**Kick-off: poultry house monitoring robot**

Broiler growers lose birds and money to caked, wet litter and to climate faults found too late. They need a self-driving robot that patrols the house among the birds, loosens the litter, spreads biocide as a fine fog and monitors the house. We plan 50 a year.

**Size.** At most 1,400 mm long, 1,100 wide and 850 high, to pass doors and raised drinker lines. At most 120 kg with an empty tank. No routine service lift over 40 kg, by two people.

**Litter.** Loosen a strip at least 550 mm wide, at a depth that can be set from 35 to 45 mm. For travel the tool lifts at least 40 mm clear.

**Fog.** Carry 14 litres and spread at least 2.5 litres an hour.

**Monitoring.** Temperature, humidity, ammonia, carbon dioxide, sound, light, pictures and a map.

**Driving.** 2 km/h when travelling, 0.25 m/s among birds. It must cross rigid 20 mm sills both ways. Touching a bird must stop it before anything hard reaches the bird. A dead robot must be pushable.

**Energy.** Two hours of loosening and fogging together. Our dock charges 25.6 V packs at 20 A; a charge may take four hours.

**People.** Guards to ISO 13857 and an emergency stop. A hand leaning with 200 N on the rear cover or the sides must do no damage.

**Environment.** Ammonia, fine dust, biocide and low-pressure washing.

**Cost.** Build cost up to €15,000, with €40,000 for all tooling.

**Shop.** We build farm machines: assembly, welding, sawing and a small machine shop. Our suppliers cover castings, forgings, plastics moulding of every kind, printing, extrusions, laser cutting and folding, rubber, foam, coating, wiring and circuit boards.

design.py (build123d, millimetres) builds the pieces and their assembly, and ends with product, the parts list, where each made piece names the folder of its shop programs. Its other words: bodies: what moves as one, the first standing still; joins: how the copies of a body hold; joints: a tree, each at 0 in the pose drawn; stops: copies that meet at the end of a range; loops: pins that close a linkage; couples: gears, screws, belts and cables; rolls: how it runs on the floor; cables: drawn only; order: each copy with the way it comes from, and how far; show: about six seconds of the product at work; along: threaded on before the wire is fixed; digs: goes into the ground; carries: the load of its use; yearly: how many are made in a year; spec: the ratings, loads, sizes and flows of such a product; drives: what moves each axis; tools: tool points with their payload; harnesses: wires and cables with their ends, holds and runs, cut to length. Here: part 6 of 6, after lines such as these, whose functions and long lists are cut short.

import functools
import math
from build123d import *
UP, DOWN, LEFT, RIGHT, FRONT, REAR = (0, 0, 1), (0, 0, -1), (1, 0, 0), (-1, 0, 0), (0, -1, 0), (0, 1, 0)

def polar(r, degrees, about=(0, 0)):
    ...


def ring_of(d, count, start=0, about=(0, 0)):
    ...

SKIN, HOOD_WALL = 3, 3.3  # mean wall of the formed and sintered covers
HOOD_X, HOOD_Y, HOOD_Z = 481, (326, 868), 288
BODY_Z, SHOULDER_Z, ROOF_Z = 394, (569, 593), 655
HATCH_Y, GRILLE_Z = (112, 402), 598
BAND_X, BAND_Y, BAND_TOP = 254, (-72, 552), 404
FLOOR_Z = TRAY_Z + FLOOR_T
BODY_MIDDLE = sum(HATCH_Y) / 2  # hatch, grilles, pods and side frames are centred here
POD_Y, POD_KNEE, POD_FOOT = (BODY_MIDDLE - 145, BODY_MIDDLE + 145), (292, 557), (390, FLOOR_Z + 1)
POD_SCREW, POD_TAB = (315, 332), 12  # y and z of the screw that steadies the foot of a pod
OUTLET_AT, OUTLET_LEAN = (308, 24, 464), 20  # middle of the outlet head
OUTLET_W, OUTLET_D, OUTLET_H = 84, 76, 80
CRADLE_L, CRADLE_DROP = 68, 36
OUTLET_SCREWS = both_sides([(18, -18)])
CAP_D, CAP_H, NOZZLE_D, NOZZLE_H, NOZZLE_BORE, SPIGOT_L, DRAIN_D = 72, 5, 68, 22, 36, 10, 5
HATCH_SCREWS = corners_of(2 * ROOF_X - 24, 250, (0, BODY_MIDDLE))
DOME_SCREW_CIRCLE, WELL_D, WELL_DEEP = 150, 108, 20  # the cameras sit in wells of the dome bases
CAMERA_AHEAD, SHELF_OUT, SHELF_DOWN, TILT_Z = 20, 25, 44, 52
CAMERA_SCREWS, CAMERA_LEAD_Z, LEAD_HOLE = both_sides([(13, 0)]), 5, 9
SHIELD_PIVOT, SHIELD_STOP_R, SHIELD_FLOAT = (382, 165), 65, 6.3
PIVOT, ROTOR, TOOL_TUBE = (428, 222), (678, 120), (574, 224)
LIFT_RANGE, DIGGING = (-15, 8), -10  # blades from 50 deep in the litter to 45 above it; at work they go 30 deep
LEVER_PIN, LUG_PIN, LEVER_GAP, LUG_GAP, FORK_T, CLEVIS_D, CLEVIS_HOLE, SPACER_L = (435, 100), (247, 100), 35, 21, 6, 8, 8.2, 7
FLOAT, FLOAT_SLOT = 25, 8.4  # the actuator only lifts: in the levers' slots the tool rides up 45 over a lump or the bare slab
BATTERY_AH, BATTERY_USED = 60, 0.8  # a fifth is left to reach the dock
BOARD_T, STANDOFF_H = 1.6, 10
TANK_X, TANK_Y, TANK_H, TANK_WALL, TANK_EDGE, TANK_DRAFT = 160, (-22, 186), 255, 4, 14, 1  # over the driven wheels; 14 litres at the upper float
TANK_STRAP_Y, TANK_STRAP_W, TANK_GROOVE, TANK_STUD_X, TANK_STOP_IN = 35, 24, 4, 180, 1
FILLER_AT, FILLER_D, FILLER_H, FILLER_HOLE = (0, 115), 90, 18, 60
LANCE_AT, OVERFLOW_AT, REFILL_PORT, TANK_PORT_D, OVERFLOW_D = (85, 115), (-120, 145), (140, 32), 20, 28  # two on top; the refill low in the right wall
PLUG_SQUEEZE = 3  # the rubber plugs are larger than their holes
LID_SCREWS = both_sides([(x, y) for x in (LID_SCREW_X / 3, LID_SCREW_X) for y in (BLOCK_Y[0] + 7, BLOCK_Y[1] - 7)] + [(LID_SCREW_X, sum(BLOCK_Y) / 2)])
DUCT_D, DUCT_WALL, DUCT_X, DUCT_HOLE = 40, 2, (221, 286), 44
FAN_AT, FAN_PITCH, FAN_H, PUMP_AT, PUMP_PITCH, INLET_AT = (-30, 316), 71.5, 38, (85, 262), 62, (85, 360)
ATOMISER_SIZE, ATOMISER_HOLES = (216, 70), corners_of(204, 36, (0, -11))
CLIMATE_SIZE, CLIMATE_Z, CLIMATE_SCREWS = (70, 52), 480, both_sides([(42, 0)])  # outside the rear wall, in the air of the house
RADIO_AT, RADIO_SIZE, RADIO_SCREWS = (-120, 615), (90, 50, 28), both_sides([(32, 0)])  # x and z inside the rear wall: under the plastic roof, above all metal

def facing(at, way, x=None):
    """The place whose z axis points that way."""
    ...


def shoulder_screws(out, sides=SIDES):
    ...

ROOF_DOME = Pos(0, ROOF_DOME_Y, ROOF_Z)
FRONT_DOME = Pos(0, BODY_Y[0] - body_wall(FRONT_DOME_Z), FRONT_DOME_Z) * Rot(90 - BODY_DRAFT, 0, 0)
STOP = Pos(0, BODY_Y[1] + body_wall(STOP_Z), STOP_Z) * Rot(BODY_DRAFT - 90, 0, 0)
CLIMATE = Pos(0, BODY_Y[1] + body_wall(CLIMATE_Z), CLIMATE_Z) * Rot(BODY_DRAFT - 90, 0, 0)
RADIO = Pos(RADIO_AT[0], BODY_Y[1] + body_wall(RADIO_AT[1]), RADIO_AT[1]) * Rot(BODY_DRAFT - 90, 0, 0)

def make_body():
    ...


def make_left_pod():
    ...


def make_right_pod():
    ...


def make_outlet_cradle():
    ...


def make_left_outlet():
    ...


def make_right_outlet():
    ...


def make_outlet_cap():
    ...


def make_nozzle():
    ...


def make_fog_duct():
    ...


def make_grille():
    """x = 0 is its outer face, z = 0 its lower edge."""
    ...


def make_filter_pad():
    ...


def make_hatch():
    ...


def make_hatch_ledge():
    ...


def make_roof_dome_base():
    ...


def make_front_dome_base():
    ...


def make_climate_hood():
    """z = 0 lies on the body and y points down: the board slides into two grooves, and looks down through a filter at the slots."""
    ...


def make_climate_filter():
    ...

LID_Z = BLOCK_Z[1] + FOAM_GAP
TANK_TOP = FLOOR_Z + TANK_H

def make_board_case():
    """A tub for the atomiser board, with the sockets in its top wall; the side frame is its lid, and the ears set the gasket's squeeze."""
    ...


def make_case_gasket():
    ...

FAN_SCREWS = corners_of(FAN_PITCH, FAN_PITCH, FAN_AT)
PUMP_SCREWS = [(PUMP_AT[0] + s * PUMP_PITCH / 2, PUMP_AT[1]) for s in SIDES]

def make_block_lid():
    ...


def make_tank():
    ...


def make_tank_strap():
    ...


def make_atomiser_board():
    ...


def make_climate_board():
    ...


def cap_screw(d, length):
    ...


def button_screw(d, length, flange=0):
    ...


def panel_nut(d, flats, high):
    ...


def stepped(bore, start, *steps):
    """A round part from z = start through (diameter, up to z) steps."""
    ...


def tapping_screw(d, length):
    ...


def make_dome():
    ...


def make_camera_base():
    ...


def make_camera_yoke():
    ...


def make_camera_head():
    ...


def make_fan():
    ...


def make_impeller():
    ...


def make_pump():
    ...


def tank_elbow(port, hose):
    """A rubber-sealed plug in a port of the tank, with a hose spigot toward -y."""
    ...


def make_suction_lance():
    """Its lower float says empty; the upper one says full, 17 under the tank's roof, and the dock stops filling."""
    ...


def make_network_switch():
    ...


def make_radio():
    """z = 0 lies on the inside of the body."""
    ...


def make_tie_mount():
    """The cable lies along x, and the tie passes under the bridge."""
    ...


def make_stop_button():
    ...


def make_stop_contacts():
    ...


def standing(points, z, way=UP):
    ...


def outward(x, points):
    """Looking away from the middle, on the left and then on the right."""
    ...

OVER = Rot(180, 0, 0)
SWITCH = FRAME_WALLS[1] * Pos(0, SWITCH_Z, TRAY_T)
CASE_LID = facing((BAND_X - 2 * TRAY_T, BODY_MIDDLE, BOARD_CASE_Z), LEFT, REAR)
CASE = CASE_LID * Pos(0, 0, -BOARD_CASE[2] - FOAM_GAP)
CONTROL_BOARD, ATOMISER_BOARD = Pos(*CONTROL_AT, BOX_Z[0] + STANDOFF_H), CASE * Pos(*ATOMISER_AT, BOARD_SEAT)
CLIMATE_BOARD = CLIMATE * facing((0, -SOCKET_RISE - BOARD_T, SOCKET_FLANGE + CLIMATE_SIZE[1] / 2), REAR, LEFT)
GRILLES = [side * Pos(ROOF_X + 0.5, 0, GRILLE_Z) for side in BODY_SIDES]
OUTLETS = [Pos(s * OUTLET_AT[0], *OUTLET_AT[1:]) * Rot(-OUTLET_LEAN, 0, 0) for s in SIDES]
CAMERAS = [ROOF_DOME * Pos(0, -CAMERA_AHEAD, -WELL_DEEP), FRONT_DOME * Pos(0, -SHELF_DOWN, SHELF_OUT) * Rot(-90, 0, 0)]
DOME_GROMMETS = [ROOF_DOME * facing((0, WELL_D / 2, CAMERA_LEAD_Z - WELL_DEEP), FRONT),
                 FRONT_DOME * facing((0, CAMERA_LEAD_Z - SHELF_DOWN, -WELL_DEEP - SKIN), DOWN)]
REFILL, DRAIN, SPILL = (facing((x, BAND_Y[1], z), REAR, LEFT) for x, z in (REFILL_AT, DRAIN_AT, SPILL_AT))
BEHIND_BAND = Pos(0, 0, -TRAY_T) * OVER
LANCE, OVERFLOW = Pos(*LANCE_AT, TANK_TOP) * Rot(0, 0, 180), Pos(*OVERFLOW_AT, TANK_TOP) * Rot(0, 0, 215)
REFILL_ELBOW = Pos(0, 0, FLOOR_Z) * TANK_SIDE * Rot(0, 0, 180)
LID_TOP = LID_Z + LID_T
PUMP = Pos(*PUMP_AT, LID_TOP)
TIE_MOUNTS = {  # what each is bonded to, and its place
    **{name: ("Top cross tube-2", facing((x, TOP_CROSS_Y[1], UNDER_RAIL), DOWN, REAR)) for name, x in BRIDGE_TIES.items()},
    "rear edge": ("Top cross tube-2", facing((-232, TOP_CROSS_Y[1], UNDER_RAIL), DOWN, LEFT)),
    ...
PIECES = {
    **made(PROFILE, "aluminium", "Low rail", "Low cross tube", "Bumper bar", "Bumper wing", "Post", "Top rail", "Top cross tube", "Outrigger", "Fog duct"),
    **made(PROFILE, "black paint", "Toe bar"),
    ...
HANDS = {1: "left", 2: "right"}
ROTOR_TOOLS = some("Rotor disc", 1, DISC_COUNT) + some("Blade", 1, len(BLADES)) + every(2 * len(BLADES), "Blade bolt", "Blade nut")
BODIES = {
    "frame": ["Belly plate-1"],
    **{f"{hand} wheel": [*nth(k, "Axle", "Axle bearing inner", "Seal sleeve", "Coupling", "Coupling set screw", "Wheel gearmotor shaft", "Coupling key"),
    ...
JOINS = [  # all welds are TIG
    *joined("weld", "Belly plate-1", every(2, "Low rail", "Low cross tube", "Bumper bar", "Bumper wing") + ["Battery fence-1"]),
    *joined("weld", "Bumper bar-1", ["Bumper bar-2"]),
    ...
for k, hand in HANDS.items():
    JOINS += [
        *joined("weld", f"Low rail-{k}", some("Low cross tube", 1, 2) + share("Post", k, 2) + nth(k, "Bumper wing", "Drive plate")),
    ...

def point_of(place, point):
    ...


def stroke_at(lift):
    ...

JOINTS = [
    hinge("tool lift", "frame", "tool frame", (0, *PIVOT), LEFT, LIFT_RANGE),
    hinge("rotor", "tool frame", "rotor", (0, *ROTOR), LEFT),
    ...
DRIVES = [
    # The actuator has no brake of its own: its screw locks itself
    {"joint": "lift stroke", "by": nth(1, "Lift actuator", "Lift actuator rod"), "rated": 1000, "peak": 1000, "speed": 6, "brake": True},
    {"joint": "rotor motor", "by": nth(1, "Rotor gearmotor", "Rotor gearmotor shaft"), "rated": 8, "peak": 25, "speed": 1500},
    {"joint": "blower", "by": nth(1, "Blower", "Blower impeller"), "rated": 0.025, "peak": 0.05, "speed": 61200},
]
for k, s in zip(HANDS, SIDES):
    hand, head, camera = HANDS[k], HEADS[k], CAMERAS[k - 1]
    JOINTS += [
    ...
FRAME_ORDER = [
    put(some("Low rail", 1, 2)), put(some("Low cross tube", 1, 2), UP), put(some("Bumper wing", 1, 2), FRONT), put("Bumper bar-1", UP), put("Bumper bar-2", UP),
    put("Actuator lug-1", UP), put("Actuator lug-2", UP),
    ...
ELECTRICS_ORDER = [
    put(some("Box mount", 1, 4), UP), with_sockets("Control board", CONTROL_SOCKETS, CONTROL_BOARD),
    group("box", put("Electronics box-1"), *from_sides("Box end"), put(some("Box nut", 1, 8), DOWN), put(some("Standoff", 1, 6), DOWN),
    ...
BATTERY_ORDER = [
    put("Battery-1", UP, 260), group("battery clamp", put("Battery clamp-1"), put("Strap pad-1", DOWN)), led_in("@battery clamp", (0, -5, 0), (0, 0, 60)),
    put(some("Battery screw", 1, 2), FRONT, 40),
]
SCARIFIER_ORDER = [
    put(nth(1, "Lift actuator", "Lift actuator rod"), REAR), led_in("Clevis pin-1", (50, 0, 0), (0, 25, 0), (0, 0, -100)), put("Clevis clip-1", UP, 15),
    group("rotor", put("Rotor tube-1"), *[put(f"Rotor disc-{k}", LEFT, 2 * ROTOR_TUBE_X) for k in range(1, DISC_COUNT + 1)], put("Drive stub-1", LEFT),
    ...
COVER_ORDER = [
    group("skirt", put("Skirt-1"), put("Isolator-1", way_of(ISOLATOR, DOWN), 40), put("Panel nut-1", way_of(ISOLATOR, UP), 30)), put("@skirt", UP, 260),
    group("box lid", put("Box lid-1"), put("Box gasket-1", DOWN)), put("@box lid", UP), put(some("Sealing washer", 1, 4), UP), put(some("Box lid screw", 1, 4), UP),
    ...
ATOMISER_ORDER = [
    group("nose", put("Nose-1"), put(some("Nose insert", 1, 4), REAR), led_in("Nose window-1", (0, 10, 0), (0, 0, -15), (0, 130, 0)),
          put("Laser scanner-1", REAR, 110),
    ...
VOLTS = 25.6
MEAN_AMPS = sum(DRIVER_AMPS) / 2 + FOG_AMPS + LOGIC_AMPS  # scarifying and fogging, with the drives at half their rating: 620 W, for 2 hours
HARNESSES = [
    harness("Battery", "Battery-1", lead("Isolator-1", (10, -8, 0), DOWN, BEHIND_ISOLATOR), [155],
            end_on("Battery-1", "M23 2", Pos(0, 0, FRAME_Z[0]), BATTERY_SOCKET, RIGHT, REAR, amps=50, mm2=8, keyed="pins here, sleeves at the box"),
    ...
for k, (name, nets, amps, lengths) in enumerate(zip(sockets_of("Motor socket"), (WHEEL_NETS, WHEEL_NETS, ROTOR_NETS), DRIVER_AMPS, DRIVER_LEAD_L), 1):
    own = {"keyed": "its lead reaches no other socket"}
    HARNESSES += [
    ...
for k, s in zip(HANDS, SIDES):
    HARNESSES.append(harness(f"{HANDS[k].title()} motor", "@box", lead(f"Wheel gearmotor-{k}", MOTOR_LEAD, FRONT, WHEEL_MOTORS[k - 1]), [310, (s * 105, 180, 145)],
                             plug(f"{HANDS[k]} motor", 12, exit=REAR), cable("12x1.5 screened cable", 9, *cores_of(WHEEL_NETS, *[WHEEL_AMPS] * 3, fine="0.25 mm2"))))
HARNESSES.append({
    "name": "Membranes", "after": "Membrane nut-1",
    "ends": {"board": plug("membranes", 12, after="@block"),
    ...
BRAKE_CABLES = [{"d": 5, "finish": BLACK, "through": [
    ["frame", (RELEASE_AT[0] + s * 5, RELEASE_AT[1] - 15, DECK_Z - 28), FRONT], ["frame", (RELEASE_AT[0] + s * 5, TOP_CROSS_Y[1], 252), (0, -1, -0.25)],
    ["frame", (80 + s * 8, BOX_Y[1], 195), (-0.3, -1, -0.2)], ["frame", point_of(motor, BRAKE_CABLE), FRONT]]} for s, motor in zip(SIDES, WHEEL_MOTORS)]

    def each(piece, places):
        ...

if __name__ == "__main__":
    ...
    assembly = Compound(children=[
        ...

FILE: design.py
        Pos(0, 0, LID_Z) * make_block_lid(),  # Block lid-1
        *each(cap_screw(4, 16), standing(LID_SCREWS, LID_TOP)),  # Block screw
        *each(stepped(4, -8, (5, 0)), standing(FAN_SCREWS + PUMP_SCREWS, LID_TOP)),  # Lid insert
        Pos(*FAN_AT, LID_TOP) * make_fan(),  # Blower-1
        Pos(*FAN_AT, LID_TOP) * make_impeller(),  # Blower impeller-1
        *each(cap_screw(4, 45), standing(FAN_SCREWS, LID_TOP + FAN_H)),  # Blower screw
        PUMP * make_pump(),  # Pump-1
        *each(cap_screw(4, 12), standing(PUMP_SCREWS, LID_TOP + 4)),  # Pump screw
        Pos(0, 0, FLOOR_Z) * make_tank(),  # Tank-1
        Pos(0, TANK_STRAP_Y, FLOOR_Z) * make_tank_strap(),  # Tank strap-1
        Pos(*FILLER_AT, TANK_TOP + FILLER_H) * stepped(0, -10, (FILLER_HOLE + PLUG_SQUEEZE, 0), (76, 6), (30, 18)),  # Filler plug-1
        LANCE * make_suction_lance(),  # Suction lance-1
        REFILL_ELBOW * tank_elbow(TANK_PORT_D, 8),  # Refill elbow-1
        OVERFLOW * tank_elbow(OVERFLOW_D, 14),  # Overflow elbow-1
        REFILL * stepped(0, -26, (8, -12), (16, 0), (24, 22)),  # Refill coupling-1
        DRAIN * stepped(0, -26, (8, -12), (16, 0), (24, 22)),  # Drain coupling-1
        *each(panel_nut(16, 20, 4), [REFILL * BEHIND_BAND, DRAIN * BEHIND_BAND]),  # Refill nut
        SPILL * stepped(0, -26, (14, -12), (20, 0), (26, 10)),  # Overflow outlet-1
        SPILL * BEHIND_BAND * panel_nut(20, 24, 4),  # Overflow nut-1
        CASE * make_board_case(),  # Board case-1
        CASE_LID * make_case_gasket(),  # Case gasket-1
        ATOMISER_BOARD * make_atomiser_board(),  # Atomiser board-1
        *each(tapping_screw(2.9, 6.5), [ATOMISER_BOARD * Pos(*p, BOARD_T) for p in ATOMISER_HOLES]),  # Case board screw
        SWITCH * make_network_switch(),  # Network switch-1
        *each(make_tie_mount(), [place for _, place in TIE_MOUNTS.values()]),  # Tie mount

        Pos() * make_body(),  # Body-1
        *each(make_grille(), GRILLES),  # Grille
        *each(make_filter_pad(), GRILLES),  # Filter pad
        *each(stepped(4, -8, (5, 0)), standing(HATCH_SCREWS, ROOF_Z - SKIN)),  # Grille insert
        *each(make_hatch_ledge(), [Pos(0, y, ROOF_Z - SKIN) for y in HATCH_Y]),  # Hatch ledge
        Pos() * make_hatch(),  # Hatch-1
        *each(button_screw(4, 10), standing(HATCH_SCREWS, ROOF_Z)),  # Hatch screw
        ROOF_DOME * make_roof_dome_base(),  # Roof dome base-1
        FRONT_DOME * make_front_dome_base(),  # Front dome base-1
        *each(make_dome(), [dome * Pos(0, 0, SKIN) for dome in (ROOF_DOME, FRONT_DOME)]),  # Dome
        *each(stepped(5, -SKIN, (LEAD_HOLE + 0.6, 0), (11, 1.5)), DOME_GROMMETS),  # Dome grommet
        *each(tapping_screw(3.5, 9.5), [dome * Pos(*p, -SKIN) * OVER for dome in (ROOF_DOME, FRONT_DOME) for p in ring_of(DOME_SCREW_CIRCLE, 6)]),  # Dome screw
        *each(make_camera_base(), CAMERAS),  # Camera base
        *each(make_camera_yoke(), CAMERAS),  # Camera yoke
        *each(make_camera_head(), [camera * Pos(0, 0, TILT_Z) for camera in CAMERAS]),  # Camera head
        *each(cap_screw(3, 8), [camera * Pos(*p, -SKIN) * OVER for camera in CAMERAS for p in CAMERA_SCREWS]),  # Camera screw
        STOP * make_stop_button(),  # Stop button-1
        STOP * stepped(22, -SKIN - 6, (29, -SKIN)),  # Stop button nut-1
        STOP * make_stop_contacts(),  # Stop contacts-1
        CLIMATE_BOARD * make_climate_board(),  # Climate board-1
        CLIMATE * make_climate_hood(),  # Climate hood-1
        CLIMATE * make_climate_filter(),  # Climate filter-1
        *each(tapping_screw(3.5, 9.5), [CLIMATE * Pos(*p, -SKIN) * OVER for p in CLIMATE_SCREWS]),  # Climate screw
        RADIO * Pos(0, 0, -SKIN) * make_radio(),  # Radio-1
        *each(button_screw(4, 10), [RADIO * Pos(p) for p in RADIO_SCREWS]),  # Radio screw
        Pos() * make_left_pod(),  # Left pod-1
        Pos() * make_right_pod(),  # Right pod-1
        *each(button_screw(5, 12), shoulder_screws(SKIN)),  # Shoulder screw
        *each(button_screw(5, 16), outward(BAND_X + POD_TAB, [POD_SCREW])),  # Pod screw
        *each(make_outlet_cradle(), [outlet * Pos(0, OUTLET_D / 2, 0) for outlet in OUTLETS]),  # Outlet cradle
        OUTLETS[0] * make_left_outlet(),  # Left outlet-1
        OUTLETS[1] * make_right_outlet(),  # Right outlet-1
        *each(cap_screw(5, 80), [outlet * facing((x, OUTLET_D / 2 + CRADLE_L + SKIN, z), REAR) for outlet in OUTLETS for x, z in OUTLET_SCREWS]),  # Outlet screw
        *each(make_outlet_cap(), outward(OUTLET_AT[0] + OUTLET_W / 2, [OUTLET_AT[1:]])),  # Outlet cap
        *each(make_nozzle(), [outlet * Pos(0, 0, -OUTLET_H / 2) * OVER for outlet in OUTLETS]),  # Nozzle
        *each(make_fog_duct(), outward(sum(DUCT_X) / 2, [OUTLET_AT[1:]])),  # Fog duct
    ])

product = {
    "name": "Poultry house robot with scarifier and atomiser",
    "yearly": 50,
    "pieces": PIECES,
    "bodies": BODIES,
    "joins": JOINS,
    "joints": JOINTS,
    "stops": [{"joint": "guard float", "at": at, "between": ["Side shield-1", "Shield pin-2"]} for at in (0, SHIELD_FLOAT)],
    "loops": [{"between": ["actuator rod", "float pin"], "at": (0, *LEVER_PIN), "axis": LEFT}],
    "couples": [{"follows": "rotor", "drive": "rotor motor", "between": ["Pulley-2", "Pulley-1"], "belt": "Belt-1"}],
    "drives": DRIVES,
    "rolls": {"along": FRONT, "wheels": [[f"{hand} {joint}", f"{piece}-{k}"] for joint, piece in (("wheel", "Tyre"), ("castor wheel", "Castor wheel"))
                                         for k, hand in HANDS.items()]},
    "digs": ROTOR_TOOLS,
    "tools": [{"on": "Tank-1", "at": (0, sum(TANK_Y) / 2, FLOOR_Z + TANK_H / 2), "payload_kg": 14}],  # a full tank of biocide
    "carries": [{"on": ["Tray floor-1"], "newtons": 140}],
    "harnesses": HARNESSES,
    "cables": BRAKE_CABLES,
    "order": FRAME_ORDER + ELECTRICS_ORDER + SCARIFIER_ORDER + COVER_ORDER + BATTERY_ORDER + ATOMISER_ORDER,
    "show": [
        {"move": {"lift stroke": stroke_at(LIFT_RANGE[1]), "tool float.slide": 0, "roll": 250, "roof pan": 60, "roof tilt": 45, "front pan": -45, "front tilt": -30}, "seconds": 1.5},
        {"move": {"lift stroke": stroke_at(DIGGING), "tool float.slide": 0, "rotor motor": 540, "blower": 1080}, "seconds": 1},
        {"move": {"roll": 900, "rotor motor": 2700, "blower": 4320, "roof pan": -60, "roof tilt": 10, "front pan": 45, "front tilt": 20}, "seconds": 3,
         "steady": True},
        {"move": {"roll": 1000, "rotor motor": 3060, "blower": 4860, "tool float.slide": FLOAT / 2, "guard float": SHIELD_FLOAT / 2}, "seconds": 0.5, "steady": True},
        {"move": {"roll": 1100, "rotor motor": 3420, "blower": 5400, "tool float.slide": 0, "guard float": 0}, "seconds": 0.5, "steady": True},
        {"move": {"lift stroke": stroke_at(LIFT_RANGE[1]), "tool float.slide": 0, "roof pan": 0, "roof tilt": 0, "front pan": 0, "front tilt": 0}, "seconds": 1},
    ],
    "spec": {"size": [None, 1310, 750], "grams": 100000, "volts": VOLTS, "watts": round(VOLTS * MEAN_AMPS),
             "run_hours": round(BATTERY_USED * BATTERY_AH / MEAN_AMPS, 1),
             "loads": [{"joint": "lift stroke", "newtons": 1000}, {"joint": "rotor", "newton_metres": 25},
                       *[{"joint": f"{hand} wheel", "newton_metres": 50} for hand in HANDS.values()],
                       {"on": "Hood-1", "newtons": 200, "way": DOWN, "at": (380, ROTOR[0], HOOD_Z)},  # a hand leans on it
                       {"on": "Left pod-1", "newtons": 200, "way": RIGHT, "at": (POD_FOOT[0], BODY_MIDDLE, POD_FOOT[1] + 5)}],
             "flows": [{"of": "air", "bar": 0.003, "in": (*polar(27, 45, FAN_AT), LID_Z), "out": point_of(outlet, (0, 0, 2 - OUTLET_H / 2 - NOZZLE_H)),
                        "bore": 25} for outlet in OUTLETS]},
}
